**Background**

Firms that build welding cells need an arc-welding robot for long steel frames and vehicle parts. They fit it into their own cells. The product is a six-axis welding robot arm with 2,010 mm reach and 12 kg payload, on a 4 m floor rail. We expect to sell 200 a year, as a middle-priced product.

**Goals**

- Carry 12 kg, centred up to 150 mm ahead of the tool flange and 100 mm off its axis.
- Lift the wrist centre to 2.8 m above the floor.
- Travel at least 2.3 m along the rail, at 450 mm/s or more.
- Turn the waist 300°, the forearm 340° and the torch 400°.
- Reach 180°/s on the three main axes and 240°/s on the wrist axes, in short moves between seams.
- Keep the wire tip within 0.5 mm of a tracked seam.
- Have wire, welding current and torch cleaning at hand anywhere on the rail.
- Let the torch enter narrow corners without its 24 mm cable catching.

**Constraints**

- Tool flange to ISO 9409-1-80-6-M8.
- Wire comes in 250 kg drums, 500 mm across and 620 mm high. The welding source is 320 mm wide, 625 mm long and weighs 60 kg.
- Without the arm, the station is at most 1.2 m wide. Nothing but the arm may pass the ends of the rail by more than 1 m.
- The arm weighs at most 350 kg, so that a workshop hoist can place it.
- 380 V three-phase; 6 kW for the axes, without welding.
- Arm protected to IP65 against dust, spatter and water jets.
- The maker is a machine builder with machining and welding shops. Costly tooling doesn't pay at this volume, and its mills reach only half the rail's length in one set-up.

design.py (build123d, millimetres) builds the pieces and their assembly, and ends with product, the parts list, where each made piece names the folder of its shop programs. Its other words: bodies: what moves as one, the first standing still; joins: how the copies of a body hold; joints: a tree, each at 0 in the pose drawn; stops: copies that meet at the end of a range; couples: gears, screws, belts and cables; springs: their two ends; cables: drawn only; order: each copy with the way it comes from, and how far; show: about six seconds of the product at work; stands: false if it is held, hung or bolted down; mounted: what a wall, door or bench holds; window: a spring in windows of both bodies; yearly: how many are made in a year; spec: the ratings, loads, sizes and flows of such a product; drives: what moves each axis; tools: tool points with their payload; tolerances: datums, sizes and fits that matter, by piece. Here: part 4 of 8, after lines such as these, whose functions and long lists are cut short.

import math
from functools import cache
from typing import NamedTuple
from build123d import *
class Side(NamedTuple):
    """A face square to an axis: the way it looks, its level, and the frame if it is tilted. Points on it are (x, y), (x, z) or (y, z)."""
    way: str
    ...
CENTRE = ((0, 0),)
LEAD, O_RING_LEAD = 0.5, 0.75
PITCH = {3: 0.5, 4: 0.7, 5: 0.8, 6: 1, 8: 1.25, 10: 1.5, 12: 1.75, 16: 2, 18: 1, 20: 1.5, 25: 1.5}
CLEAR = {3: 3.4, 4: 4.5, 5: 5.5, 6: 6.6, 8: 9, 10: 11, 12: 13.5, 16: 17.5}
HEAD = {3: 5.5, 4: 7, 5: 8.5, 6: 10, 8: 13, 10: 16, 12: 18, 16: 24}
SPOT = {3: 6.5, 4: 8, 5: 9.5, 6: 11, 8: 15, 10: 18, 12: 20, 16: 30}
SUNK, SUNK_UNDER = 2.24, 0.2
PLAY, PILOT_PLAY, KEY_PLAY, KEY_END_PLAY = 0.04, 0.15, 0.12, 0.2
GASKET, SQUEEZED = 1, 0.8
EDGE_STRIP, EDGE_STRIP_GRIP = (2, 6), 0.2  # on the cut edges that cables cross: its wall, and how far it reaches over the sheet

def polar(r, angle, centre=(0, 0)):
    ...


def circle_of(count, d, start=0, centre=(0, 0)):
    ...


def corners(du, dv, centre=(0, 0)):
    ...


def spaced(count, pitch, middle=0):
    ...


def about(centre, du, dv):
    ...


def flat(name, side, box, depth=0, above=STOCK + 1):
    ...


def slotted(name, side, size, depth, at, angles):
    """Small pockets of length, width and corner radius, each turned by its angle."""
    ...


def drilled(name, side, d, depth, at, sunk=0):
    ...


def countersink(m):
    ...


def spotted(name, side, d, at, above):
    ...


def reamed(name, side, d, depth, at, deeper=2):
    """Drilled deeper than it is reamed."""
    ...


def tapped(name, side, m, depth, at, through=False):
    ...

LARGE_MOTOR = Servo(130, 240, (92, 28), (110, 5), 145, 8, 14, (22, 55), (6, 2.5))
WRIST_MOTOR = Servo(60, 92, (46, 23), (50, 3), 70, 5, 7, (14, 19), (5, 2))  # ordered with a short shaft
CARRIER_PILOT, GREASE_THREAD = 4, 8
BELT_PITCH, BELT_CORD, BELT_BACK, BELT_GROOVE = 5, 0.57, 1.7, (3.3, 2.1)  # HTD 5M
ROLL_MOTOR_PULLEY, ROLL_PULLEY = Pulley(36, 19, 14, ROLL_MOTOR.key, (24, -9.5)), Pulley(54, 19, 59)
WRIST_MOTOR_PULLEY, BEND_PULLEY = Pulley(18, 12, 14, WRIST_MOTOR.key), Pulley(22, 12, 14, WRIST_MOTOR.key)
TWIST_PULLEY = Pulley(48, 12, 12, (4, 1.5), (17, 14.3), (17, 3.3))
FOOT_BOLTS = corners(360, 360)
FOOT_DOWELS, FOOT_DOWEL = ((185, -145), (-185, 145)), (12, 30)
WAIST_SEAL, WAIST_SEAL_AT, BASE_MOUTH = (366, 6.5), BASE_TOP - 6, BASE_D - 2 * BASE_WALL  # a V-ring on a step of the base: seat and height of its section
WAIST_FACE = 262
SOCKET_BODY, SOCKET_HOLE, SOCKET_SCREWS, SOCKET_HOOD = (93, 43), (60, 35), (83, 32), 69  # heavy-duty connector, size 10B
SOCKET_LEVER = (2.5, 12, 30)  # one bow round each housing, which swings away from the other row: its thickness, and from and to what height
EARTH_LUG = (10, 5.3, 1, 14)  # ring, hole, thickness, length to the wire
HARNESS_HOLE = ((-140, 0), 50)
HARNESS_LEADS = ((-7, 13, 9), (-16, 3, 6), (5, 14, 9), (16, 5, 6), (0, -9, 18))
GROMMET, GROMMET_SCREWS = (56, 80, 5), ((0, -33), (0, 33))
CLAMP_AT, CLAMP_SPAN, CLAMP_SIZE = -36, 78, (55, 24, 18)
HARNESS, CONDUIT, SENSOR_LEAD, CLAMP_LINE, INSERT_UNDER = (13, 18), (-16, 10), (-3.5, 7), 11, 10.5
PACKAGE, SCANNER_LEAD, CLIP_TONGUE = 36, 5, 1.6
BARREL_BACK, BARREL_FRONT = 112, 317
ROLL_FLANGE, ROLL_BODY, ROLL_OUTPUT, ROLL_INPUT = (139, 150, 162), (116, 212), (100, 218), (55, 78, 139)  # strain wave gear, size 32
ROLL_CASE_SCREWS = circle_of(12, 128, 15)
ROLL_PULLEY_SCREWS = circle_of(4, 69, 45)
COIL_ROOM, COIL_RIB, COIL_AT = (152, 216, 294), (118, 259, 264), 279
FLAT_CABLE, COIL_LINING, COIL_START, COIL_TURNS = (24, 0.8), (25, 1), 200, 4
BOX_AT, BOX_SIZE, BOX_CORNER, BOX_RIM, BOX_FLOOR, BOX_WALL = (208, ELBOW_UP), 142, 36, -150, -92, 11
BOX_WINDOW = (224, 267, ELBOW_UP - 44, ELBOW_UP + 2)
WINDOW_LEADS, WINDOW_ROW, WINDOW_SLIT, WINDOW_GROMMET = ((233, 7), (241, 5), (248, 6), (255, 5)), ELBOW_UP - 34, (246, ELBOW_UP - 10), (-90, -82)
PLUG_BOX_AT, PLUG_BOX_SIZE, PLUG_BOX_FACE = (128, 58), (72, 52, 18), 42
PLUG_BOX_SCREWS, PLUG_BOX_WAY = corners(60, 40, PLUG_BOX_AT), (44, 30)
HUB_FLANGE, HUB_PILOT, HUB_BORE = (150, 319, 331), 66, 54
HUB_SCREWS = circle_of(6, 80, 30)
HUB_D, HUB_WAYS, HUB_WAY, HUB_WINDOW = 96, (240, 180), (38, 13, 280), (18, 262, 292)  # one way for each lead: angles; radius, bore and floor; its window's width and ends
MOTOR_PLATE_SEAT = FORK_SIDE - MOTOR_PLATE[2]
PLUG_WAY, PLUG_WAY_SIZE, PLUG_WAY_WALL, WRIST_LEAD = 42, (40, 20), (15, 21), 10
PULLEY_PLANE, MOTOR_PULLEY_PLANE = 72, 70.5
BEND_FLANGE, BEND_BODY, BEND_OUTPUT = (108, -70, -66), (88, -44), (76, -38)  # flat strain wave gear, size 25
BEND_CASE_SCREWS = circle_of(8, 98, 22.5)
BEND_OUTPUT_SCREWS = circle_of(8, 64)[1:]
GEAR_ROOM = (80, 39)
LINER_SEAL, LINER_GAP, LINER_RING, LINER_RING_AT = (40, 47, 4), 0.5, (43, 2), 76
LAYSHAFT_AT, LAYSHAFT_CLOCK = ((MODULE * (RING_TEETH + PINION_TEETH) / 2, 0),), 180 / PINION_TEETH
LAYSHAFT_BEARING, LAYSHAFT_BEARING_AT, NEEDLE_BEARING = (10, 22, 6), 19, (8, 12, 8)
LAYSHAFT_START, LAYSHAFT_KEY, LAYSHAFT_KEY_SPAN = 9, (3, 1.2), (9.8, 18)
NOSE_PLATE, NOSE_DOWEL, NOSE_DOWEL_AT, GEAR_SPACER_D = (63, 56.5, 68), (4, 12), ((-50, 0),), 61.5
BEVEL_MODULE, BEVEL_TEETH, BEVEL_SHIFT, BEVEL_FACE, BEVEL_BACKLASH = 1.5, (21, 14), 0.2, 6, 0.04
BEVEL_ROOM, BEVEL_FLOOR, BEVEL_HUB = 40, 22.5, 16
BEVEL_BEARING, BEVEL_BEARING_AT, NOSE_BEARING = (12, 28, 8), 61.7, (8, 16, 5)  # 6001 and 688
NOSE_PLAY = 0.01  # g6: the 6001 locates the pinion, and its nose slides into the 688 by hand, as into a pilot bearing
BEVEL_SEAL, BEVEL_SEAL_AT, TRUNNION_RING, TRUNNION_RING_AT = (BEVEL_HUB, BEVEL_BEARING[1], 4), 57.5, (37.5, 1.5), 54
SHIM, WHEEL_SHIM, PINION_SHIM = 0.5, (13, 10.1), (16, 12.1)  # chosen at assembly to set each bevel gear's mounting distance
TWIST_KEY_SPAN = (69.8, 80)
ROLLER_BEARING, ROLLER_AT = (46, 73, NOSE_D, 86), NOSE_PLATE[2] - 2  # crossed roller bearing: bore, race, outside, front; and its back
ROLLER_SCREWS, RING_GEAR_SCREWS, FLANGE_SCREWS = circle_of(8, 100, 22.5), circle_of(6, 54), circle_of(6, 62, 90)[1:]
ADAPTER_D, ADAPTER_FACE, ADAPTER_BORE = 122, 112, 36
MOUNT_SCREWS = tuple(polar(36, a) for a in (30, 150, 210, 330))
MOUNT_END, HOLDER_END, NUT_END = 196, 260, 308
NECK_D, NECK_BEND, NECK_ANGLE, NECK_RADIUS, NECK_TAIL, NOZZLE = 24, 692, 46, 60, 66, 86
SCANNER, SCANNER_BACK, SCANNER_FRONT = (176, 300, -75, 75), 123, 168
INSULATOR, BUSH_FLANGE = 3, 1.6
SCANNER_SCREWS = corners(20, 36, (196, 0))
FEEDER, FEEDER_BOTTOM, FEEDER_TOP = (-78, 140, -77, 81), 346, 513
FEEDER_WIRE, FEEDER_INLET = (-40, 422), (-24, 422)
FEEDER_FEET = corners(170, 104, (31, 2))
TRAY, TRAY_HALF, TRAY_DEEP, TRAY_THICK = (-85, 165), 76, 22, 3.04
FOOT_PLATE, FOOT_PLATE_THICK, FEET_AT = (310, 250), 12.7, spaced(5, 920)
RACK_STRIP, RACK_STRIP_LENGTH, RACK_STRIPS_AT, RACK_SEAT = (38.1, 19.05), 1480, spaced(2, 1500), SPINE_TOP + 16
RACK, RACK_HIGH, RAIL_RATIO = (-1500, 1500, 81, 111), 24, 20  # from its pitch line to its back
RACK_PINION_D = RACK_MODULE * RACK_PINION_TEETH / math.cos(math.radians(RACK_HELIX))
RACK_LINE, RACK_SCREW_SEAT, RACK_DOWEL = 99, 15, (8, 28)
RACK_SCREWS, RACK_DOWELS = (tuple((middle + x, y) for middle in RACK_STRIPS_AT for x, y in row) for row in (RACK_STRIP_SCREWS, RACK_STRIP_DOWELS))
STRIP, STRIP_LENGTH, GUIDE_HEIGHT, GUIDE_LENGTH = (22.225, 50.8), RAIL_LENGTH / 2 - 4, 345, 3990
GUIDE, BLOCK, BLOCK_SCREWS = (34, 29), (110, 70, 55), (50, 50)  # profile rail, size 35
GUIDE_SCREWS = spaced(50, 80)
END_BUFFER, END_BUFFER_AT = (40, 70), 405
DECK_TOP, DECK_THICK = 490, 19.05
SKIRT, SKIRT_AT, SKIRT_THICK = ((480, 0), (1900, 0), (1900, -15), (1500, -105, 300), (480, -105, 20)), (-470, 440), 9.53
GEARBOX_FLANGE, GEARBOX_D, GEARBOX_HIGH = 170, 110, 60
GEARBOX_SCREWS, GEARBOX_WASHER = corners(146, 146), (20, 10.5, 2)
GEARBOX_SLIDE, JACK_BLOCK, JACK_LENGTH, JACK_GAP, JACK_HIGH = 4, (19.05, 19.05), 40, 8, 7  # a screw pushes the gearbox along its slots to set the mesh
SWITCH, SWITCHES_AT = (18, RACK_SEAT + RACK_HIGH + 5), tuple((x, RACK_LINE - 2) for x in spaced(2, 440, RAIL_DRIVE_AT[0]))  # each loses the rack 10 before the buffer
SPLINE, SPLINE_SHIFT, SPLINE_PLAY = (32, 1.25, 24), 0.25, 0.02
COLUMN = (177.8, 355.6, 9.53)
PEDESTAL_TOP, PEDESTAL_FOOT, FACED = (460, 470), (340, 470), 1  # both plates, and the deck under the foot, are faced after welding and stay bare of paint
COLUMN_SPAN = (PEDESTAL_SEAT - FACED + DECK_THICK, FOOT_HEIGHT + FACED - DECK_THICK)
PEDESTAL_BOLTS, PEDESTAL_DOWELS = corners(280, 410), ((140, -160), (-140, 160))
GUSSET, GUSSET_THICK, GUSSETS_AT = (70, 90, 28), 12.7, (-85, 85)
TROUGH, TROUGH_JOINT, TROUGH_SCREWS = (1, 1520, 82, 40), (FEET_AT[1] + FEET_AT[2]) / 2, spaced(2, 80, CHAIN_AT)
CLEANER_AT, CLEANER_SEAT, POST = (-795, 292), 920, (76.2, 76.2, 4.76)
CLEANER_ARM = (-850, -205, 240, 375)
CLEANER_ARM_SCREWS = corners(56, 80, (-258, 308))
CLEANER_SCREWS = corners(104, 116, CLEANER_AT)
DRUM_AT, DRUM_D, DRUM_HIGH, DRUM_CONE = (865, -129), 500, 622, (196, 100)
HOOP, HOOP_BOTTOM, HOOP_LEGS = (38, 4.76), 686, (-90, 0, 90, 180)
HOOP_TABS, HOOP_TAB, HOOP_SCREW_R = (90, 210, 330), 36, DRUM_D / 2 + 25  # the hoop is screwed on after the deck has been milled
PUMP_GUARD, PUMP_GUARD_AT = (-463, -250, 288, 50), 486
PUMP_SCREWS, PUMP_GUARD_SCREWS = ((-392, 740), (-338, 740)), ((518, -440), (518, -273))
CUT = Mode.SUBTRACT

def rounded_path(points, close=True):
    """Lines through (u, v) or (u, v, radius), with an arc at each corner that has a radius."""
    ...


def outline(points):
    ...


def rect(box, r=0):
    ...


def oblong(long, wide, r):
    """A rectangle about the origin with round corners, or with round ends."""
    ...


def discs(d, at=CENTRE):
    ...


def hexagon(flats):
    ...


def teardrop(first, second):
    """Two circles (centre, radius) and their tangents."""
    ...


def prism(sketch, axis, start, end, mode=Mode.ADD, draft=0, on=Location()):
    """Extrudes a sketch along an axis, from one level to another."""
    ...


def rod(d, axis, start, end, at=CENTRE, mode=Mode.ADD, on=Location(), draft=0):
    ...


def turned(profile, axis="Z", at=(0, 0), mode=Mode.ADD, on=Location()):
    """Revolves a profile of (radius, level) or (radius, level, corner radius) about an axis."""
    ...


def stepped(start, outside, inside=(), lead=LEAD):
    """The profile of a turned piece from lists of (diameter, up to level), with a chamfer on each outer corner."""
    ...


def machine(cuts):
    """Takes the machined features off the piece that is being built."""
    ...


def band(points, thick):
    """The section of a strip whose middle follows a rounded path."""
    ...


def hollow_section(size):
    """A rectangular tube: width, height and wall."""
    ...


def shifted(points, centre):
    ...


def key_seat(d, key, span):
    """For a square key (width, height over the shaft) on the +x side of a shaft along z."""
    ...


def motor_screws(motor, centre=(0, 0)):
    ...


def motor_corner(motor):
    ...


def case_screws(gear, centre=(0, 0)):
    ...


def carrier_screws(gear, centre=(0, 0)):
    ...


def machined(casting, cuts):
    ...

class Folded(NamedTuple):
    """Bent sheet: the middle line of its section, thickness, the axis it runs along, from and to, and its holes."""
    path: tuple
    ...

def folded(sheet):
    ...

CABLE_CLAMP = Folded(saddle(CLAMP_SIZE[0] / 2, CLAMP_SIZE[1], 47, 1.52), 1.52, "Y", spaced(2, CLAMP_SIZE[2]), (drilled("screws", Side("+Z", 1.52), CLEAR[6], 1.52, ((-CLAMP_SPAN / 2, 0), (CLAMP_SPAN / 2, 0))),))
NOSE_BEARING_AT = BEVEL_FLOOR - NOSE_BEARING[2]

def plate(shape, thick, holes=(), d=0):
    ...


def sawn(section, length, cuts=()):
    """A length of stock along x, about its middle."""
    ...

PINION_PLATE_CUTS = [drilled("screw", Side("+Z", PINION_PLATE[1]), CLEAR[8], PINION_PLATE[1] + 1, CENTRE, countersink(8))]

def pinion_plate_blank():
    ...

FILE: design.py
def make_pinion_plate():
    return machined(pinion_plate_blank(), PINION_PLATE_CUTS)


def pedestal_cuts(size, side, bolts, dowels):
    """The face of a pedestal's plate, and the holes that go through it."""
    return (flat("face", side, about((0, 0), *(length + 20 for length in size)), above=FACED),
            drilled("bolts", side, CLEAR[16], DECK_THICK, bolts), reamed("dowels", side, FOOT_DOWEL[0], DECK_THICK, dowels))


COLUMN_HIGH = COLUMN_SPAN[1] - COLUMN_SPAN[0]
PEDESTAL_TOP_CUTS = pedestal_cuts(PEDESTAL_TOP, Side("+Z", DECK_THICK - FACED), FOOT_BOLTS, FOOT_DOWELS)
PEDESTAL_FOOT_CUTS = pedestal_cuts(PEDESTAL_FOOT, Side("-Z", FACED), PEDESTAL_BOLTS, PEDESTAL_DOWELS)
COLUMN_CUTS = [tapped("J1 grease nipple", Side("+Z", COLUMN[1] / 2), GREASE_THREAD, COLUMN[2], ((-60, 0),), True)]


def make_pedestal_column():
    return sawn(hollow_section(COLUMN), COLUMN_HIGH, COLUMN_CUTS)


def pedestal_top_blank():
    return plate(rect(about((0, 0), *PEDESTAL_TOP), 6), DECK_THICK, CENTRE, 100)


def make_pedestal_top():
    return machined(pedestal_top_blank(), PEDESTAL_TOP_CUTS)


def pedestal_foot_blank():
    return plate(rect(about((0, 0), *PEDESTAL_FOOT), 6), DECK_THICK)


def make_pedestal_foot():
    return machined(pedestal_foot_blank(), PEDESTAL_FOOT_CUTS)


POST_HIGH = CLEANER_SEAT - DECK_TOP - 2 * GUSSET_THICK
SHELF_CUTS = [tapped("cleaner", Side("+Z", GUSSET_THICK), 8, GUSSET_THICK, CLEANER_SCREWS, True)]


def make_cleaner_arm():
    return plate(rect(CLEANER_ARM, 8), GUSSET_THICK, CLEANER_ARM_SCREWS, 13)


def make_cleaner_post():
    return sawn(hollow_section(POST), POST_HIGH)


def shelf_blank():
    return plate(rect(about(CLEANER_AT, 130, 142), 6), GUSSET_THICK, (CLEANER_AT,), 20)


def make_cleaner_shelf():
    return machined(shelf_blank(), SHELF_CUTS)


def make_post_brace():
    return plate(outline(((0, 0), (400, 0), (400, 20), (40, 300, 30), (0, 300))), SKIRT_THICK, ((105, 115),), 66)


HOOP_INSIDE = DRUM_D / 2 + 2
HOOP_LEG_HIGH = HOOP_BOTTOM - DECK_TOP - HOOP[0]


def make_drum_hoop():
    with BuildPart() as hoop:
        turned(((HOOP_INSIDE, 0), (HOOP_INSIDE + HOOP[1], 0), (HOOP_INSIDE + HOOP[1], HOOP[0]), (HOOP_INSIDE, HOOP[0])))
    return hoop.part


def make_hoop_leg():
    return plate(rect((-HOOP[0] / 2, HOOP[0] / 2, 0, HOOP_LEG_HIGH)), HOOP[1])


def make_hoop_tab():
    with BuildPart() as tab:
        prism(rect((HOOP_INSIDE - 10, HOOP_SCREW_R + HOOP_TAB / 2, *spaced(2, HOOP_TAB)), 6), "Z", 0, HOOP[1])
        rod(2 * (HOOP_INSIDE + HOOP[1]), "Z", 0, HOOP[1], mode=CUT)
        rod(CLEAR[10], "Z", 0, HOOP[1], ((HOOP_SCREW_R, 0),), CUT)
    return tab.part


PUMP_SHIELD = Folded(((PUMP_GUARD_AT + TRAY_THICK / 2, DECK_TOP + PUMP_GUARD[2]), (PUMP_GUARD_AT + TRAY_THICK / 2, DECK_TOP + TRAY_THICK / 2, 1.5 * TRAY_THICK), (PUMP_GUARD_AT + PUMP_GUARD[3], DECK_TOP + TRAY_THICK / 2)),
                     TRAY_THICK, "Y", PUMP_GUARD[:2], (drilled("deck screws", Side("+Z", DECK_TOP + TRAY_THICK), CLEAR[6], TRAY_THICK, PUMP_GUARD_SCREWS),
                                                       drilled("pump screws", Side("+X", PUMP_GUARD_AT + TRAY_THICK), CLEAR[6], TRAY_THICK, PUMP_SCREWS)))


def make_pump_bracket():
    return folded(PUMP_SHIELD)


# ---------------------------------------------------------------- standard parts

HEX_KEY = {3: 2.5, 4: 3, 5: 4, 6: 5, 8: 6, 10: 8, 12: 10, 16: 14}
SMALL_KEY = {3: 2, 4: 2.5, 5: 3, 6: 4, 8: 5, 10: 6}
SPANNER, HEX_HEAD, NUT_HIGH = {16: 24}, {16: 10}, {16: 14.8}


@cache
def screw(standard, m, length):
    r, tip = m / 2, min(0.12 * m, 0.6)
    shank = ((0, -length), (r - tip, -length), (r, tip - length))
    if standard == "ISO4762":
        head, top, key = ((r, 0), (HEAD[m] / 2, 0), (HEAD[m] / 2, 0.9 * m), (0.45 * HEAD[m], m), (0, m)), m, HEX_KEY[m]
    elif standard == "ISO7380":
        wide = 1.9 * r if m < 6 else 1.75 * r
        head, top, key = ((r, 0), (wide, 0), (wide, 0.08 * m), (0.9 * wide, 0.22 * m), (0.41 * wide, 0.55 * m), (0, 0.55 * m)), 0.55 * m, SMALL_KEY[m]
    elif standard == "ISO4017":
        head, top, key = ((r, 0), (0, 0)), 0, 0
    elif standard == "ISO10642":
        head, top, key = ((r, r - SUNK * r), (SUNK * r, 0), (0, 0)), 0, SMALL_KEY[m]
    else:
        head, top, key = ((r, 0), (0, 0)), 0, m / 2
    with BuildPart() as part:
        turned(shank + head)
        if key:
            prism(hexagon(key), "Z", top, top - m / (1.8 if standard == "ISO4762" else 3), CUT)
        else:
            prism(hexagon(SPANNER[m]), "Z", 0, HEX_HEAD[m])
    return part.part


@cache
def nut(m):
    return plate(hexagon(SPANNER[m]), NUT_HIGH[m], CENTRE, m)


def ring(outside, bore, start, end):
    with BuildPart() as part:
        turned(stepped(start, ((outside, end),), ((bore, end),) if bore else (), 0.3))
    return part.part


@cache
def washer(size):
    outside, bore, thick = size
    with BuildPart() as part:
        turned(rect((bore / 2, outside / 2, 0, thick)))
    return part.part


def parallel_key(key, length):
    """It lies along x on the floor of its seat."""
    return plate(oblong(length - KEY_END_PLAY, key[0], key[0] / 2), key[0])


def dowel(d, length):
    with BuildPart() as pin:
        turned(stepped(0, ((d, length),), lead=d / 10))
    return pin.part


def race(size):
    return size[0] + 0.32 * (size[1] - size[0])


@cache
def inner_ring(size):
    return ring(race(size), size[0], 0, size[2])


@cache
def outer_ring(size):
    return ring(size[1], race(size) + 0.1, 0, size[2])


@cache
def o_ring(bore, cord):
    with BuildPart() as part:
        Torus((bore + cord) / 2, cord / 2)
    return part.part


def threaded(side, m, depth, at):
    """The threads of a bought unit, as product lists them."""
    return [{"male": False, "d": m, "pitch": PITCH[m], "from": list(side.at(*p).position), "to": list(side.at(*p, -depth).position)} for p in at]


def threads_of(cuts):
    return [thread for cut in cuts if cut.kind == "tap" for thread in threaded(cut.side, cut.size, cut.depth, cut.at)]


def stud(m, length):
    return [{"male": True, "d": m, "pitch": PITCH[m], "from": [0, 0, 0], "to": [0, 0, -length]}]


def screw_heads(side, d, at):
    """The heads of a bought unit's own screws, with their sockets."""
    for point in at:
        turned(((0, -0.5), (d / 2, -0.5), (d / 2, d / 12), (d / 4, d / 5), (0, d / 5)), on=side.at(*point))
        prism(hexagon(d / 3), "Z", 0, d / 4, CUT, on=side.at(*point))


def key_on(d, key, start, end):
    prism(rect((0, d / 2 + key[1], (KEY_PLAY - key[0]) / 2, (key[0] - KEY_PLAY) / 2)), "Z", start, end)


# ---------------------------------------------------------------- servo motors

def stator_sizes(motor):
    """Outside and bore of the stator, its two ends, and the back of the brake."""
    return round(0.8 * motor.square), round(0.46 * motor.square), -motor.flange - 8, -round(0.7 * motor.length), 6 - motor.length


def spigot_seal(motor):
    return (motor.spigot[0] - 4, 2.5) if motor.spigot[1] > 3 else None


def power_plug(motor):
    """The mouth of the power plug, which looks along -x."""
    if motor == LARGE_MOTOR:
        return -motor.square / 2 - 52, 0, 50 - motor.length
    return (-motor.square / 2 - 10, 0, 16 - motor.length) if motor != WRIST_MOTOR else encoder_plug(motor)


def encoder_plug(motor):
    return -motor.square / 2 - {LARGE_MOTOR: 8, WRIST_MOTOR: 1}.get(motor, 6), 0, -motor.length - motor.cap[1] / 2


@cache
def motor_housing(motor):
    half, relief, journal = motor.square / 2, motor.circle / math.sqrt(8) - HEAD[motor.screw] / 2 - 1, motor.shaft[0] + 3
    outside, _, front, _, back = stator_sizes(motor)
    with BuildPart() as housing:
        prism(rect((-half, half, -half, half)), "Z", 0, -motor.length)
        rod(motor_corner(motor), "Z", 0, -motor.length, mode=Mode.INTERSECT)
        for u, v in corners(2 * relief + half, 2 * relief + half):
            prism(rect(about((u, v), half, half), HEAD[motor.screw] / 2 + 1), "Z", -motor.flange, -motor.length, CUT)
        rod(CLEAR[motor.screw], "Z", 0, -motor.flange, motor_screws(motor), CUT)
        rod(motor.spigot[0] - PLAY, "Z", 0, motor.spigot[1])
        if spigot_seal(motor):
            turned(rect((spigot_seal(motor)[0] / 2, half, 0.8, 4.2)), mode=CUT)
        rod(outside, "Z", front + 6, back, mode=CUT)
        rod(journal + 0.06, "Z", motor.spigot[1], -motor.length, mode=CUT)
        mouth, _, level = power_plug(motor)
        if motor == LARGE_MOTOR:
            prism(rect(about((0, level), 48, 50), 4), "X", 1 - half, -half - 22)
            rod(30, "X", -half, mouth, ((0, level),))
            # cooling ribs between the seams of the two end shields
            front_seam, back_seam = -motor.flange - 14, level + 28
            for turn in (Rot(0, 0, 90 * k) for k in range(4)):
                prism(Compound([rect((half - 2.5, half, v - 2.5, v + 2.5)) for v in (-30, -20, 20, 30)]), "Z", front_seam, back_seam, CUT, on=turn)
            for seam in (front_seam, back_seam):
                prism(rect(about((0, 0), 3 * half, 3 * half)) - rect(about((0, 0), 2 * half - 2, 2 * half - 2)), "Z", seam - 0.5, seam + 0.5, CUT)
        elif motor != WRIST_MOTOR:
            prism(rect(about((0, level), 22, 24), 3), "X", 1 - half, mouth)
    return housing.part


@cache
def motor_stator(motor):
    outside, bore, front, rear, _ = stator_sizes(motor)
    return ring(outside, bore, rear, front)


@cache
def motor_brake(motor):
    outside, _, _, rear, back = stator_sizes(motor)
    with BuildPart() as brake:
        turned(stepped(back, ((outside, rear - 3),), ((motor.shaft[0] + 6, rear - 11), (outside - 10, rear - 6), (motor.shaft[0] + 6, rear - 3)), 0))
    return brake.part


@cache
def motor_encoder(motor):
    (d, high), (mouth, _, level) = motor.cap, encoder_plug(motor)
    with BuildPart() as cap:
        if motor in (LARGE_MOTOR, WRIST_MOTOR):
            rod(d, "Z", -motor.length, -motor.length - high)
        else:
            prism(rect(about((0, 0), d, d), 0.3 * d), "Z", -motor.length, -motor.length - high)
        fillet(cap.faces().sort_by(Axis.Z)[0].edges(), 2)
        rod(0.7 * high, "X", -d / 3, mouth, ((0, level),))
        rod(0.7 * d, "Z", -motor.length, 10 - motor.length - high, mode=CUT)
    return cap.part


def shaft_thread(motor):
    return [tapped("centre screw", Side("+Z", motor.shaft[1]), min(6, motor.screw), 16, CENTRE)] if motor != WRIST_MOTOR else []


@cache
def motor_rotor(motor):
    (d, length), journal = motor.shaft, motor.shaft[0] + 3
    outside, bore, front, rear, _ = stator_sizes(motor)
    with BuildPart() as rotor:
        turned(stepped(-motor.length - 8, ((0.6 * motor.cap[0], -motor.length - 6), (journal, rear - 10.5), (outside - 12, rear - 6.5), (journal, rear + 2), (bore - 1, front - 2),
                                           (journal + 6, front + 5.9), (journal, motor.spigot[1] + 1), (d - 0.02, length))))
        key_on(d, motor.key, motor.spigot[1] + 4, length - 2)
        machine(shaft_thread(motor))
    return rotor.part


# ---------------------------------------------------------------- reducers

def case_seal(gear):
    return gear.spigot[0] - 5, 3


@cache
def cycloid_case(gear):
    bore, pins = gear.carrier[0] + 0.1, gear.carrier[0] - 12
    with BuildPart() as case:
        turned(stepped(-gear.spigot[1], ((gear.spigot[0] - PLAY, -7), (case_seal(gear)[0], -3), (gear.spigot[0] - PLAY, 0), gear.flange, (gear.spigot[0] - 2, gear.nose)),
                       ((bore, 3), (pins, gear.nose / 2), (bore, gear.nose)), 0.4))
        rod(CLEAR[gear.case_screws[2]], "Z", 0, gear.flange[1], case_screws(gear), CUT)
    return case.part


def carrier_threads(gear):
    face = Side("+Z", gear.carrier[1])
    return [tapped("carrier", face, gear.carrier_screws[2], 2 * gear.carrier_screws[2] - 1, carrier_screws(gear)), tapped("grease port", face, GREASE_THREAD, face.level - input_gear_sizes(gear)[3] - 8, CENTRE)]


def input_gear_sizes(gear):
    """Diameter of the sleeve and of the pinion, the motor shaft's end, and the pinion's end."""
    return gear.motor.shaft[0] + 12, gear.motor.shaft[0] - 2, gear.motor_at + gear.motor.shaft[1], gear.motor_at + gear.motor.shaft[1] + 28


@cache
def cycloid_carrier(gear):
    (d, face), (sleeve, pinion, shaft_end, end) = gear.carrier, input_gear_sizes(gear)
    with BuildPart() as carrier:
        turned(stepped(1 - gear.spigot[1], ((d - PLAY, 2.95), (d - 12.2, gear.nose / 2 + 0.05), (d - PLAY, face)), ((sleeve + 4, shaft_end + 8), (pinion + 1, end + 8), (0, face))))
        for level in (2, gear.nose / 4 + 1, gear.nose / 2):  # gaps beside the two cycloid discs
            turned(rect((d / 2 - 30, d / 2 - 8, level, level + 1)), mode=CUT)
        machine(carrier_threads(gear))
    return carrier.part


@cache
def input_gear(gear):
    (sleeve, pinion, shaft_end, end), motor = input_gear_sizes(gear), gear.motor
    with BuildPart() as part:
        turned(stepped(gear.motor_at + motor.spigot[1] + 6, ((sleeve, shaft_end + 6), (pinion, end)), ((motor.shaft[0], shaft_end), (CLEAR[6], end))))
        prism(rect((0, motor.shaft[0] / 2 + motor.key[1] + 0.3, -motor.key[0] / 2, motor.key[0] / 2)), "Z", gear.motor_at, shaft_end, CUT)
    return part.part


ROLL_OUTPUT_THREADS = [tapped("hub", Side("+Z", ROLL_OUTPUT[1] - 3), 6, 14, HUB_SCREWS)]
ROLL_INPUT_THREADS = [tapped("pulley", Side("-Z", ROLL_INPUT[2]), 3, 9, ROLL_PULLEY_SCREWS)]


def roll_gear_case():
    with BuildPart() as case:
        turned(stepped(ROLL_FLANGE[1], ((ROLL_FLANGE[0] - PILOT_PLAY, ROLL_FLANGE[2]), ROLL_BODY), ((ROLL_INPUT[1] + 0.06, 158), (ROLL_OUTPUT[0] + 0.06, 198), (108.1, 206), (ROLL_OUTPUT[0] + 0.06, ROLL_BODY[1])), 0.3))
        rod(CLEAR[5], "Z", *ROLL_FLANGE[1:], ROLL_CASE_SCREWS, CUT)
    return case.part


def roll_flexspline():
    with BuildPart() as cup:
        turned(stepped(166, ((ROLL_OUTPUT[0], 198.03), (108, 205.97), (ROLL_OUTPUT[0], ROLL_OUTPUT[1] - 3), (66 - PLAY, ROLL_OUTPUT[1] - 0.5)), ((97, 195), (ROLL_INPUT[0] + 1, ROLL_OUTPUT[1] - 0.5)), 0.3))
        machine(ROLL_OUTPUT_THREADS)
    return cup.part


def roll_wave_generator():
    with BuildPart() as shaft:
        turned(stepped(ROLL_INPUT[2] - 3, ((ROLL_PULLEY.bore - PLAY, ROLL_INPUT[2]), (ROLL_INPUT[1], 158.1), (84, 162), (64, 167), (96.8, 181), (64, 194.9)), ((ROLL_INPUT[0], 194.9),), 0.3))
        machine(ROLL_INPUT_THREADS)
    return shaft.part


BEND_OUTPUT_THREADS = [tapped("wrist", Side("+Z", BEND_OUTPUT[1]), 5, 10, BEND_OUTPUT_SCREWS)]


def bend_gear_case():
    with BuildPart() as case:
        turned(stepped(BEND_FLANGE[1], ((BEND_FLANGE[0], BEND_FLANGE[2]), (BEND_BODY[0] - PLAY, BEND_BODY[1])), ((20.06, -62), (BEND_OUTPUT[0] + 0.04, -54), (82.1, -48), (BEND_OUTPUT[0] + 0.04, BEND_BODY[1])), 0.3))
        machine([drilled("screws", Side("-Z", BEND_FLANGE[1]), CLEAR[4], 5, BEND_CASE_SCREWS, countersink(4))])
    return case.part


def bend_flexspline():
    with BuildPart() as cup:
        turned(stepped(-61, ((BEND_OUTPUT[0] - PLAY, -53.97), (82, -48.03), (BEND_OUTPUT[0] - PLAY, BEND_OUTPUT[1])), ((72, -53), (0, BEND_OUTPUT[1])), 0.3))
        machine(BEND_OUTPUT_THREADS)
    return cup.part


def bend_wave_generator():
    with BuildPart() as shaft:
        turned(stepped(-PULLEY_PLANE - BEND_PULLEY.width, ((BEND_PULLEY.bore - 0.02, -PULLEY_PLANE), (20, -61.9), (26, -60), (71.8, -53.1)), lead=0.3))
        key_on(BEND_PULLEY.bore, BEND_PULLEY.key, 1 - PULLEY_PLANE - BEND_PULLEY.width, -PULLEY_PLANE - 1)
    return shaft.part


# The shop has no bevel generator: a gear maker cuts and laps the pair, and marks each with its mounting distance
CONE_DISTANCE = BEVEL_MODULE * math.hypot(*BEVEL_TEETH) / 2
BEVEL_SHAFT_END = PULLEY_PLANE + TWIST_PULLEY.width - TWIST_PULLEY.recess[1] - 0.5
BEVEL_SHAFT_THREADS = [tapped("pulley", Side("+Z", BEVEL_SHAFT_END), 5, 12.5, CENTRE)]
BEVEL_SHAFT_KEY = key_seat(TWIST_PULLEY.bore, TWIST_PULLEY.key, TWIST_KEY_SPAN)


def pitch_cone(teeth):
    return math.atan2(teeth, sum(BEVEL_TEETH) - teeth)


def bevel_rim(teeth, shift, apex=0):
    """The section of the teeth as (radius, level): toe root, toe tip, heel tip, heel root."""
    cone, toe = pitch_cone(teeth), 1 - BEVEL_FACE / CONE_DISTANCE
    tip, root = BEVEL_MODULE * (1 + shift), BEVEL_MODULE * (shift - 1.5)
    return [(share * (CONE_DISTANCE * math.sin(cone) + out * math.cos(cone)), apex + share * (CONE_DISTANCE * math.cos(cone) - out * math.sin(cone)))
            for share, out in ((toe, root), (toe, tip), (1, tip), (1, root))]


def bevel_spaces(teeth, shift, first, apex=0):
    """Cuts the spaces between spherical involutes of 20 degrees; the first space lies so many pitches from +x."""
    cone, pressure = pitch_cone(teeth), math.radians(20)
    base = math.asin(math.sin(cone) * math.cos(pressure))
    root, tip = (cone + math.atan(BEVEL_MODULE * out / CONE_DISTANCE) for out in (shift - 1.25, shift + 1.4))

    def involute(angle):
        return math.acos(min(1, math.cos(angle) / math.cos(base))) / math.sin(base) - math.acos(min(1, math.tan(base) / math.tan(angle)))

    half = (math.pi / 2 - 2 * shift * math.tan(pressure) + BEVEL_BACKLASH / 2 / BEVEL_MODULE) / teeth - involute(cone)
    start = max(base, root + 0.01)
    flank = [(math.tan(a), math.degrees(half + involute(a))) for a in (start + (tip - start) * (k / 6) ** 1.5 for k in range(7))]
    sections = []
    for level in (bevel_rim(teeth, shift)[1][1] - 0.5, bevel_rim(teeth, shift)[3][1] + 0.5):
        up, down = ([Vector(*polar(level * r, side * a), apex + level) for r, a in flank] for side in (1, -1))
        left, right = (Vector(*polar(level * math.tan(root), side * flank[0][1]), apex + level) for side in (1, -1))
        sections.append(Wire([Edge.make_line(right, left), Edge.make_line(left, up[0]), Edge.make_spline(up), Edge.make_line(up[-1], down[-1]), Edge.make_spline(down[::-1]), Edge.make_line(down[0], right)]))
    space = Solid.make_loft(sections, ruled=True)
    add([Rot(0, 0, 360 * (k + first) / teeth) * space for k in range(teeth)], mode=CUT)


def bevel_wheel():
    rim, bore, back = bevel_rim(BEVEL_TEETH[0], -BEVEL_SHIFT), LAYSHAFT_BEARING[0] / 2, LAYSHAFT_BEARING_AT - SHIM
    with BuildPart() as wheel:
        turned(((bore, rim[0][1]), *rim, (BEVEL_HUB / 2, rim[3][1]), (BEVEL_HUB / 2, back), (bore + 0.4, back), (bore, back - 0.4)))
        bevel_spaces(BEVEL_TEETH[0], -BEVEL_SHIFT, 0.5)
        prism(rect((0, bore + LAYSHAFT_KEY[1] + 0.2, -LAYSHAFT_KEY[0] / 2, LAYSHAFT_KEY[0] / 2)), "Z", 0, back, CUT, on=Rot(0, 0, LAYSHAFT_CLOCK))
    return wheel.part


def bevel_pinion():
    apex, nose, journal, collar = LAYSHAFT_AT[0][0], (NOSE_BEARING[0] - NOSE_PLAY) / 2, BEVEL_BEARING[0] / 2, BEVEL_BEARING_AT - SHIM
    rim, end, tail = bevel_rim(BEVEL_TEETH[1], BEVEL_SHIFT, apex), BEVEL_BEARING_AT + BEVEL_BEARING[2] - 0.3, journal - 0.01
    with BuildPart() as pinion:
        turned(((0, NOSE_BEARING_AT), (nose - 0.4, NOSE_BEARING_AT), (nose, NOSE_BEARING_AT + 0.4), (nose, rim[0][1]), *rim, (BEVEL_HUB / 2, rim[3][1]), (BEVEL_HUB / 2, collar),
                (journal, collar), (journal, end), (tail, end), (tail, BEVEL_SHAFT_END - 0.4), (tail - 0.4, BEVEL_SHAFT_END), (0, BEVEL_SHAFT_END)))
        bevel_spaces(BEVEL_TEETH[1], BEVEL_SHIFT, 0, apex)
        machine([BEVEL_SHAFT_KEY, *BEVEL_SHAFT_THREADS])
    return pinion.part


def needle_bearing():
    bore, outside, wide = NEEDLE_BEARING
    with BuildPart() as part:
        turned(stepped(0, ((outside, wide),), ((bore + 1, 1), (bore + 0.02, wide - 1), (bore + 1, wide)), 0.3))
    return part.part


ROLLER_SEAT = ROLLER_BEARING[3] - 5
ROLLER_THREADS = [tapped("gear", Side("-Z", ROLLER_AT), 4, 11, RING_GEAR_SCREWS), tapped("flange", Side("+Z", ROLLER_BEARING[3]), 5, 10, FLANGE_SCREWS)]


def roller_outer_ring():
    _, race_d, outside, front = ROLLER_BEARING
    with BuildPart() as part:
        turned(stepped(ROLLER_AT, ((GEAR_ROOM[0] - PLAY, NOSE_PLATE[2]), (outside, front - 0.5)), ((race_d + 0.06, ROLLER_AT + 7), (race_d + 10.1, ROLLER_AT + 14), (race_d + 0.06, front - 0.5)), 0.3))
        machine([spotted("seats", Side("+Z", ROLLER_SEAT), 7.5, ROLLER_SCREWS, 5), drilled("screws", Side("+Z", ROLLER_SEAT), CLEAR[4], 14, ROLLER_SCREWS)])
    return part.part


def roller_inner_ring():
    bore, race_d, _, front = ROLLER_BEARING
    with BuildPart() as part:
        turned(stepped(ROLLER_AT, ((race_d, ROLLER_AT + 7.02), (race_d + 10, ROLLER_AT + 13.98), (race_d, front)), ((bore, front),), 0.3))
        machine(ROLLER_THREADS)
    return part.part


def belt(first, second, span, width):
    """A timing belt on two pulleys that stand `span` apart along x; its teeth are left off."""
    with BuildPart() as part:
        for grow, mode in ((BELT_BACK, Mode.ADD), (0, CUT)):
            prism(teardrop(((0, 0), first.outside / 2 + grow), ((span, 0), second.outside / 2 + grow)), "Z", 0, width, mode)
    return part.part


def belt_length(first, second, span):
    a, b = first.teeth * BELT_PITCH, second.teeth * BELT_PITCH
    return BELT_PITCH * round((2 * span + (a + b) / 2 + ((a - b) / math.pi) ** 2 / (4 * span)) / BELT_PITCH)


# ---------------------------------------------------------------- fittings of the arm

@cache
def stop_buffer(size):
    with BuildPart() as buffer:
        turned(stepped(0, ((size.d, size.high),), ((size.screw + 0.5, size.core), (HEAD[size.screw] + 0.6, size.high)), 1))
    return buffer.part

@cache
def clamp_insert():
    wide, high, long = CLAMP_SIZE
    with BuildPart() as insert:
        prism(rect((*spaced(2, wide - CABLE_CLAMP.thick + 0.4), -INSERT_UNDER, high - CABLE_CLAMP.thick / 2 + 0.4), 2), "Y", -long / 2, long / 2)
        for x, d in (HARNESS, CONDUIT, SENSOR_LEAD):
            rod(d, "Y", -long, long, ((x, CLAMP_LINE),), CUT)
    return insert.part


@cache
def edge_strip(sheet, length):
    """A U-section along x. The sheet lies about z = 0, and ends at y = 0 with its edge toward +y."""
    wall, reach = EDGE_STRIP
    with BuildPart() as strip:
        prism(rect((-reach, wall, *spaced(2, sheet + 2 * wall)), 0.75 * wall), "X", *spaced(2, length))
        prism(rect((-reach - 1, 0, *spaced(2, sheet - EDGE_STRIP_GRIP))), "X", *spaced(2, length), CUT)
    return strip.part


def clip_eye(d, m):
    """Where a P-clip holds its cable, from its screw."""
    wall = m / 4 + 0.5
    return d / 2 + wall + HEAD[m] / 2 + 1.5, d / 2 + wall


@cache
def p_clip(d, m):
    """Its tongue lies on z = 0, and the cable runs along y."""
    (reach, r), half = clip_eye(d, m), 1.25 * m
    with BuildPart() as clip:
        prism(rect((-half, reach, -half, half), 1), "Z", 0, CLIP_TONGUE)
        rod(2 * r - 0.4, "Y", -half - 0.5, half + 0.5, ((reach, r),))
        rod(d, "Y", -2 * half, 2 * half, ((reach, r),), CUT)
        rod(CLEAR[m], "Z", 0, CLIP_TONGUE, mode=CUT)
    return clip.part


@cache
def socket():
    with BuildPart() as part:
        prism(rect(about((0, 0), *SOCKET_BODY), 4), "Z", 0, 4)
        prism(rect(about((0, 0), SOCKET_HOLE[0] + 6, SOCKET_BODY[1] - 2), 4), "Z", 4, 26)
        prism(rect(about((0, 0), SOCKET_HOLE[0] - 2, SOCKET_HOLE[1] - 2), 2), "Z", 0, -14)
        prism(rect(about((0, 0), SOCKET_HOLE[0] + 4, SOCKET_BODY[1] - 4), 6), "Z", 26, SOCKET_HOOD, draft=4)
        (thick, low, high), half, side = SOCKET_LEVER, SOCKET_HOLE[0] / 2 + 3, SOCKET_BODY[1] / 2 + 2
        reach = half + 0.5 + thick / 2
        prism(band(((-reach, -6), (-reach, side + thick, 4), (reach, side + thick, 4), (reach, -6)), thick), "Z", low, high)
        rod(7, "X", -half - thick - 1.5, half + thick + 1.5, ((0, low + 5),))
        rod(CLEAR[4], "Z", 0, 4, corners(*SOCKET_SCREWS), CUT)
    return part.part


def earth_lug():
    outside, hole, thick, length = EARTH_LUG
    with BuildPart() as lug:
        prism(teardrop(((0, 0), outside / 2), ((length, 0), 2.5)), "Z", 0, -thick)
        rod(4, "X", length - 6, length + 2, ((0, -thick - 1.5),))
        rod(hole, "Z", 0, -thick, mode=CUT)
    return lug.part


def hose_fitting():
    with BuildPart() as fitting:
        turned(stepped(-GREASE_THREAD, ((GREASE_THREAD, 0), (12, 30)), ((4, 15), (6, 30))))
    return fitting.part


def grease_nipple():
    with BuildPart() as nipple:
        turned(((1.5, -20), (3, -20), (3, -COLUMN[2]), (GREASE_THREAD / 2, -COLUMN[2]), (GREASE_THREAD / 2, 0), (2.5, 0), (2.5, 7), (3.25, 9), (2.2, 11.5), (1.5, 11.5)))
        prism(hexagon(11) - discs(3), "Z", 0, 4)
    return nipple.part


def harness_gland():
    with BuildPart() as gland:
        turned(stepped(-BOX_WALL + 2, ((25, 0), (30, 6), (28, 26)), ((18.5, 26),), 1))
        prism(outline(circle_of(6, 34)), "Z", 0, 6)
        rod(18.5, "Z", -10, 30, mode=CUT)
    return gland.part


def harness_grommet():
    with BuildPart() as grommet:
        prism(rect(about((0, 0), *GROMMET[:2]), 20), "Z", 0, GROMMET[2])
        rod(HARNESS_HOLE[1] - 3, "Z", 0, -12)
        rod(CLEAR[5], "Z", 0, GROMMET[2], GROMMET_SCREWS, CUT)
        for x, y, d in HARNESS_LEADS:
            rod(d, "Z", -12, GROMMET[2], ((x, y),), CUT)
    return grommet.part


def waist_seal():
    """Stretched on the base's step, with its lip pressed on the turret's underside."""
    (d, wide), lip = WAIST_SEAL, WAIST_FACE + 0.3
    r, back = d / 2 - 0.4, WAIST_SEAL_AT
    with BuildPart() as seal:
        turned(((r, back), (r + wide, back), (r + wide, back + 3.4), (r + 2.5, back + 3.4), (r + wide + 2, lip - 1), (r + wide + 1.3, lip), (r, back + 4.6)))
    return seal.part


def v_ring():
    """On the guide tube, with its lip pressed on the inside of the belt cover."""
    r, lip = HUB_BORE / 2 - 0.6, BARREL_BACK - SQUEEZED - 0.3
    with BuildPart() as seal:
        turned(((r, lip + 2.5), (r + 6.5, lip), (r + 7, lip + 0.9), (r + 2.5, lip + 3.3), (r + 5, lip + 3.3), (r + 4, lip + 7.3), (r, lip + 7.3)))
    return seal.part


def liner_seal():
    bore, outside, wide = LINER_SEAL
    return ring(outside + 0.15, bore - 0.3, GEAR_ROOM[1] - wide, GEAR_ROOM[1])


def bevel_seal():
    bore, outside, wide = BEVEL_SEAL
    with BuildPart() as seal:
        turned(stepped(BEVEL_SEAL_AT, ((outside + 0.15, BEVEL_SEAL_AT + wide),), ((bore - 0.3, BEVEL_SEAL_AT + wide - 1.5), (outside - 6, BEVEL_SEAL_AT + wide)), 0.3))
    return seal.part


def coil_lining():
    wide, thick = COIL_LINING
    with BuildPart() as strip:
        turned(rect((COIL_ROOM[0] / 2 - thick, COIL_ROOM[0] / 2, *spaced(2, wide, COIL_AT))))
    return strip.part


@cache
def lead_boot():
    """Moulded over the splice of a flat cable and its round lead; it fills a window of the hub."""
    wide, back, front = HUB_WINDOW
    with BuildPart() as boot:
        prism(rect((*spaced(2, wide + 0.4), back - 0.2, front + 0.2), 8.2), "X", HUB_WAY[1] / 2 + 0.5 - HUB_WAY[0], -HUB_D / 2)
        rod(HUB_D - 1, "Z", back - 1, front + 1, mode=Mode.INTERSECT)
    return boot.part


def window_grommet():
    x0, x1, z0, z1 = BOX_WINDOW
    with BuildPart() as grommet:
        prism(rect((x0 - 0.6, x1 + 0.6, z0 - 0.6, z1 + 0.6), 8.6), "Y", *WINDOW_GROMMET)
        for x, d in WINDOW_LEADS:
            rod(d, "Y", *WINDOW_GROMMET, ((x, WINDOW_ROW),), CUT)
        prism(rect(about(WINDOW_SLIT, FLAT_CABLE[0], 2 * FLAT_CABLE[1])), "Y", *WINDOW_GROMMET, CUT)
    return grommet.part


@cache
def hub_grommet():
    return ring(HUB_WAY[1] + 0.4, WRIST_LEAD, HUB_FLANGE[2] - 10, HUB_FLANGE[2])


@cache
def motor_grommet():
    with BuildPart() as grommet:
        prism(rect(about((0, PLUG_WAY), *(size + 1.2 for size in PLUG_WAY_SIZE)), 8.6), "Z", *PLUG_WAY_WALL)
        rod(WRIST_LEAD, "Z", *PLUG_WAY_WALL, ((0, -MOTOR_PLATE_SEAT - encoder_plug(WRIST_MOTOR)[2]),), CUT)
    return grommet.part


@cache
def insulating_bush(m):
    """A shoulder washer under a screw's head, with its sleeve toward -z."""
    with BuildPart() as bush:
        turned(stepped(-3, ((m + 1.9, 0), (2 * m, BUSH_FLANGE)), ((m + 0.1, BUSH_FLANGE),), 0))
    return bush.part


def terminal_block(block):
    _, (long, wide, high), span = block
    with BuildPart() as part:
        prism(rect(about((0, 0), long, wide), 2), "Z", 0, 4)
        prism(rect(about((0, 0), long - 16, wide)), "Z", 4, high)
        rod(CLEAR[3], "Z", 0, 4, tuple((u, 0) for u in spaced(2, span)), CUT)
    return part.part


def plug_box():
    long, wide, high = PLUG_BOX_SIZE
    at = shifted(PLUG_BOX_SCREWS, (-PLUG_BOX_AT[0], -PLUG_BOX_AT[1]))
    with BuildPart() as box:
        prism(rect(about((0, 0), long, wide), 6), "Z", 0, high)
        fillet(box.faces().sort_by(Axis.Z)[-1].edges(), 1.5)
        prism(rect(about((0, 0), 44, 30), 6), "Z", 0, high - 3, CUT)
        machine([spotted("seats", Side("+Z", high - 5), SPOT[4], at, 5), drilled("screws", Side("+Z", high - 5), CLEAR[4], high, at)])
    return box.part


# ---------------------------------------------------------------- torch, scanner, feeder

MOUNT_FLANGE = 8


def torch_mount():
    with BuildPart() as mount:
        turned(((15, ADAPTER_FACE), (44, ADAPTER_FACE), (44, ADAPTER_FACE + MOUNT_FLANGE), (42, ADAPTER_FACE + MOUNT_FLANGE), (38, MOUNT_END - 14), (39, MOUNT_END - 14), (39, MOUNT_END, 2), (15, MOUNT_END)))
        rod(CLEAR[5], "Z", ADAPTER_FACE, MOUNT_END, MOUNT_SCREWS, CUT)
        for u, v in MOUNT_SCREWS:
            prism(teardrop(((u, v), 5.5), ((1.3 * u, 1.3 * v), 7)), "Z", ADAPTER_FACE + MOUNT_FLANGE, MOUNT_END, CUT)
    return mount.part


def torch_holder():
    with BuildPart() as holder:
        turned(stepped(MOUNT_END, ((64, MOUNT_END + 22), (60, HOLDER_END - 4), (40, NUT_END - 10)), ((30, MOUNT_END + 20), (8, HOLDER_END), (NECK_D, NUT_END - 10)), 2))
    return holder.part


def torch_nut():
    with BuildPart() as nut:
        turned(((20, HOLDER_END), (28, HOLDER_END, 3), (29, NUT_END - 16, 10), (26, NUT_END, 3), (NECK_D / 2 + 3, NUT_END), (NECK_D / 2 + 3, NUT_END - 5), (20, NUT_END - 5)))
        rod(7, "Z", HOLDER_END + 10, NUT_END, circle_of(10, 60), CUT)
    return nut.part


def torch_neck():
    end = polar(NECK_TAIL, NECK_ANGLE, (NECK_BEND, 0))
    with BuildPart() as neck:
        path = Plane.XZ.location * rounded_path(((HOLDER_END, 0), (NECK_BEND, 0, NECK_RADIUS), end), close=False)
        with BuildSketch(Plane.YZ.offset(HOLDER_END)):
            Circle(NECK_D / 2)
            Circle(4, mode=CUT)
        sweep(path=path)
        turned(rect((NECK_D / 2 - 1, 18, NUT_END - 10, NUT_END - 5)), "X")
    return neck.part


def gas_nozzle():
    with BuildPart() as nozzle:
        turned(((8, 0), (13.5, 0), (14.5, 3), (14.5, 46, 30), (10, NOZZLE), (8, NOZZLE), (11, 46), (11, 14), (8, 14)))
        for z in (12, 26):  # seams of its collar and its insulator
            turned(rect((13.7, 15, z, z + 1.5)), mode=CUT)
    return nozzle.part


def contact_tip():
    with BuildPart() as tip:
        turned(((0.7, 0), (8, 0), (8, 40), (5, 46), (5, 72), (3, NOZZLE - 2), (0.7, NOZZLE - 2)))
    return tip.part


SCANNER_THREADS = [tapped("bracket", Side("-Z", SCANNER_BACK), 5, 12, SCANNER_SCREWS)]
SCANNER_PLUG = (SCANNER[0] - 16, -38, (SCANNER_BACK + SCANNER_FRONT) / 2)


def seam_scanner():
    back, front, right, left = SCANNER
    with BuildPart() as scanner:
        prism(outline(((back, left, 3), (back, right + 26), (back - 15, right + 20, 3), (back - 15, right, 3), (front, right, 3), (front, left, 3))), "Z", SCANNER_BACK, SCANNER_FRONT)
        chamfer(scanner.faces().sort_by(Axis.Z)[-1].edges(), 1.5)
        for y in (right + 24, left - 26):  # windows of the laser and the camera
            prism(rect(about((y, SCANNER_PLUG[2]), 34, 30), 4), "X", front - 3, front, CUT)
        rod(14, "X", back, SCANNER_PLUG[0], (SCANNER_PLUG[1:], (48, SCANNER_PLUG[2])))
        rod(3, "Z", SCANNER_FRONT - 0.6, SCANNER_FRONT, tuple((x, -20) for x in spaced(4, 8, back + 34)), CUT)  # lamps
        rod(6, "X", front - 3, front, ((-14, SCANNER_PLUG[2]),), CUT)
        screw_heads(Side("+Z", SCANNER_FRONT), 5.5, (*((x, y) for x in (back + 30, front - 7) for y in (right + 7, left - 7)), (back - 8, right + 7), (back + 7, left - 7), (back + 7, 5)))
        machine(SCANNER_THREADS)
    return scanner.part


FEEDER_THREADS = [tapped("feet", Side("-Z", FEEDER_BOTTOM), 6, 12, FEEDER_FEET)]
FEEDER_DOOR = 4


def feeder_side():
    back, front = FEEDER[:2]
    return outline(((back, FEEDER_BOTTOM, 3), (front, FEEDER_BOTTOM, 3), (front, FEEDER_TOP, 12), (back, FEEDER_TOP, 14)))


def feeder_case():
    back, front, right, left = FEEDER
    inside = right + FEEDER_DOOR
    with BuildPart() as case:
        prism(feeder_side(), "Y", 0, left)
        prism(rect((back + 3, front - 3, FEEDER_BOTTOM + 20, FEEDER_TOP - 6)), "Y", 3, left - 3, CUT)
        prism(rect((back, front, inside, 0)), "Z", FEEDER_BOTTOM, FEEDER_BOTTOM + 30)
        prism(rect((inside, 0, FEEDER_BOTTOM, FEEDER_TOP - 16)), "X", back, back + 3)
        for x in (back + 47, back + 134):  # louvres
            for z in spaced(4, 15, 424):
                prism(rect(about((x, z), 72, 6), 2.5), "Y", left, left + 3)
        for x in (back + 50, front - 45):  # hinges
            prism(rect((x - 16, x + 16, 0, 22), 2), "Z", FEEDER_TOP, FEEDER_TOP + 7)
        screw_heads(Side("+X", front), 7, ((left / 2, FEEDER_BOTTOM + 16), (left / 2, FEEDER_TOP - 30)))
        machine(FEEDER_THREADS)
    return case.part


def feeder_door():
    back, front, right, _ = FEEDER
    with BuildPart() as door:
        prism(feeder_side(), "Y", right, right + FEEDER_DOOR)
        prism(rect((back + 14, front - 40, right + FEEDER_DOOR, 0)), "Z", FEEDER_TOP - 3, FEEDER_TOP)
        prism(rect((back + 42, front - 54, 402, 462), 8), "Y", right, right + FEEDER_DOOR, CUT)
        rod(22, "Y", right, right - 5, (((back + front) / 2 - 8, 388),))
    return door.part


def feeder_drive():
    back, front = FEEDER[:2]
    y, z = FEEDER_WIRE
    with BuildPart() as drive:
        prism(rect((back + 30, front - 24, FEEDER_BOTTOM + 30, z + 44), 10), "Y", -26, 0)
        rod(36, "Y", -26, y - 10, corners(52, 38, ((back + front) / 2, z)))  # four feed rolls
        rod(52, "X", front - 34, front, ((y + 10, z + 10),))
        rod(22, "X", front, front + 18, (FEEDER_WIRE,))
        rod(16, "X", back + 3, back + 40, (FEEDER_INLET,))
    return drive.part


def feeder_nipple():
    return ring(24, 0, 0, 24)


# ---------------------------------------------------------------- rail drive, guides and what rides on the deck

@cache
def guide_rail():
    half, high = GUIDE[0] / 2, GUIDE[1]
    waist = ((0, half), (9, half), (13, half - 4), (19, half - 4), (23, half), (high, half))
    with BuildPart() as rail:
        prism(outline((*waist, *((y, -z) for y, z in waist[::-1]))), "X", -GUIDE_LENGTH / 2, GUIDE_LENGTH / 2)
        at = tuple((x, 0) for x in GUIDE_SCREWS)
        machine([spotted("seats", Side("+Y", high - 12), 14, at, 12), drilled("screws", Side("+Y", high - 12), CLEAR[8], high, at)])
    return rail.part


BLOCK_THREADS = [tapped("hanger", Side("+Y", BLOCK[2]), 8, 12, corners(*BLOCK_SCREWS))]


@cache
def guide_block():
    half, high = GUIDE[0] / 2 + 0.04, GUIDE[1] + 0.04
    waist = ((0, half), (9, half), (13, half - 4), (19, half - 4), (23, half), (high, half))
    with BuildPart() as block:
        prism(rect((7.5, BLOCK[2], -BLOCK[1] / 2, BLOCK[1] / 2), 2), "X", -BLOCK[0] / 2, BLOCK[0] / 2)
        prism(outline((*waist, *((y, -z) for y, z in waist[::-1]))), "X", -BLOCK[0], BLOCK[0], CUT)
        machine(BLOCK_THREADS)
    return block.part


def rack():
    with BuildPart() as bar:
        prism(rect(RACK), "Z", 0, RACK_HIGH)
        machine([spotted("seats", Side("+Z", RACK_SCREW_SEAT), SPOT[8], RACK_SCREWS, RACK_HIGH), drilled("screws", Side("+Z", RACK_SCREW_SEAT), CLEAR[8], RACK_HIGH, RACK_SCREWS),
                 drilled("dowels", Side("+Z", RACK_HIGH), RACK_DOWEL[0], RACK_HIGH, RACK_DOWELS)])
    return bar.part


def spline(root, tip, play=0):
    """The section of the spline's teeth between two diameters. Their flanks of 30 degrees are drawn straight"""
    _, module, teeth = SPLINE
    pitch, pressure = module * teeth / 2, math.radians(30)
    half = module * (math.pi / 4 + SPLINE_SHIFT * math.tan(pressure)) - play / 2
    flank = [Vector(d / 2, half - (d / 2 - pitch) * math.tan(pressure - half / pitch)) for d in (root, tip)]
    tooth = [Vector(p.X, -p.Y) for p in flank] + flank[::-1]
    return outline([tuple(p.rotate(Axis.Z, 360 * k / teeth))[:2] for k in range(teeth) for p in tooth])


def rack_pinion():
    (d, module, _), top = SPLINE, RACK_SEAT + RACK_HIGH + 2
    with BuildPart() as pinion:
        turned(stepped(RACK_SEAT + 1, ((RACK_PINION_D, top),), ((d - 2 * module, top),)))
        prism(spline(d - 2.4 * module, d + 0.3 * module), "Z", RACK_SEAT, top + 1, CUT)
    return pinion.part


GEARBOX_TOP, GEARBOX_BOTTOM = DECK_TOP + GEARBOX_HIGH, RACK_SEAT + RACK_HIGH + 10
GEARBOX_THREADS = [tapped("motor", Side("+Z", GEARBOX_TOP), 8, 20, motor_screws(LARGE_MOTOR))]
PINION_SHAFT_THREADS = [tapped("pinion plate", Side("-Z", RACK_SEAT + 2), 8, 20, CENTRE)]
SUN_END = GEARBOX_TOP - LARGE_MOTOR.shaft[1]


def gearbox_case():
    with BuildPart() as case:
        rod(GEARBOX_D, "Z", GEARBOX_BOTTOM, DECK_TOP)
        prism(rect(about((0, 0), GEARBOX_FLANGE, GEARBOX_FLANGE), 12), "Z", DECK_TOP, DECK_TOP + 12)
        prism(rect(about((0, 0), LARGE_MOTOR.square, LARGE_MOTOR.square), 12), "Z", DECK_TOP + 12, GEARBOX_TOP)
        turned(stepped(GEARBOX_BOTTOM, ((40.06, 430), (90.2, 480), (44, GEARBOX_TOP - 6), (LARGE_MOTOR.spigot[0], GEARBOX_TOP)), lead=0), mode=CUT)
        chamfer(case.edges().filter_by(GeomType.CIRCLE).filter_by(lambda edge: abs(2 * edge.radius - LARGE_MOTOR.spigot[0]) < 0.01).sort_by(Axis.Z)[-1], O_RING_LEAD)
        machine([slotted("slots", Side("+Z", DECK_TOP + 12), (CLEAR[10] + GEARBOX_SLIDE, CLEAR[10], CLEAR[10] / 2), 12, GEARBOX_SCREWS, (90,) * 4)])
        machine(GEARBOX_THREADS)
    return case.part


def gearbox_carrier():
    (d, module, _), shoulder = SPLINE, GEARBOX_BOTTOM - 8
    with BuildPart() as carrier:
        turned(stepped(RACK_SEAT + 2, ((d - 0.2 * module, shoulder), (40, 430.05), (90, 479.9)), ((0, 450), (21, 479.9))))
        prism(discs(d + 1) - spline(d - 2.6 * module, d, SPLINE_PLAY), "Z", RACK_SEAT, shoulder, CUT)
        machine(PINION_SHAFT_THREADS)
    return carrier.part


def gearbox_sun():
    motor = LARGE_MOTOR
    with BuildPart() as sun:
        turned(stepped(450.05, ((20, 482), (40, GEARBOX_TOP - 12)), ((0, SUN_END), (motor.shaft[0], GEARBOX_TOP - 12))))
        prism(rect((0, motor.shaft[0] / 2 + motor.key[1] + 0.3, -motor.key[0] / 2, motor.key[0] / 2)), "Z", SUN_END, GEARBOX_TOP, CUT)
    return sun.part


@cache
def end_buffer():
    with BuildPart() as buffer:
        turned(((0, -12), (5, -12), (5, 0), (END_BUFFER[0] / 2, 0), (END_BUFFER[0] / 2, END_BUFFER[1], 3), (0, END_BUFFER[1])))
    return buffer.part


@cache
def travel_switch():
    """Its lock nut stands on z = 0."""
    d, face = SWITCH
    with BuildPart() as switch:
        turned(stepped(face - DECK_TOP, ((d, 12), (10, 20))))
        prism(hexagon(24), "Z", 0, 4)
    return switch.part


CHAIN_FIXED_SCREWS = tuple((FEET_AT[2], y) for y in TROUGH_SCREWS)
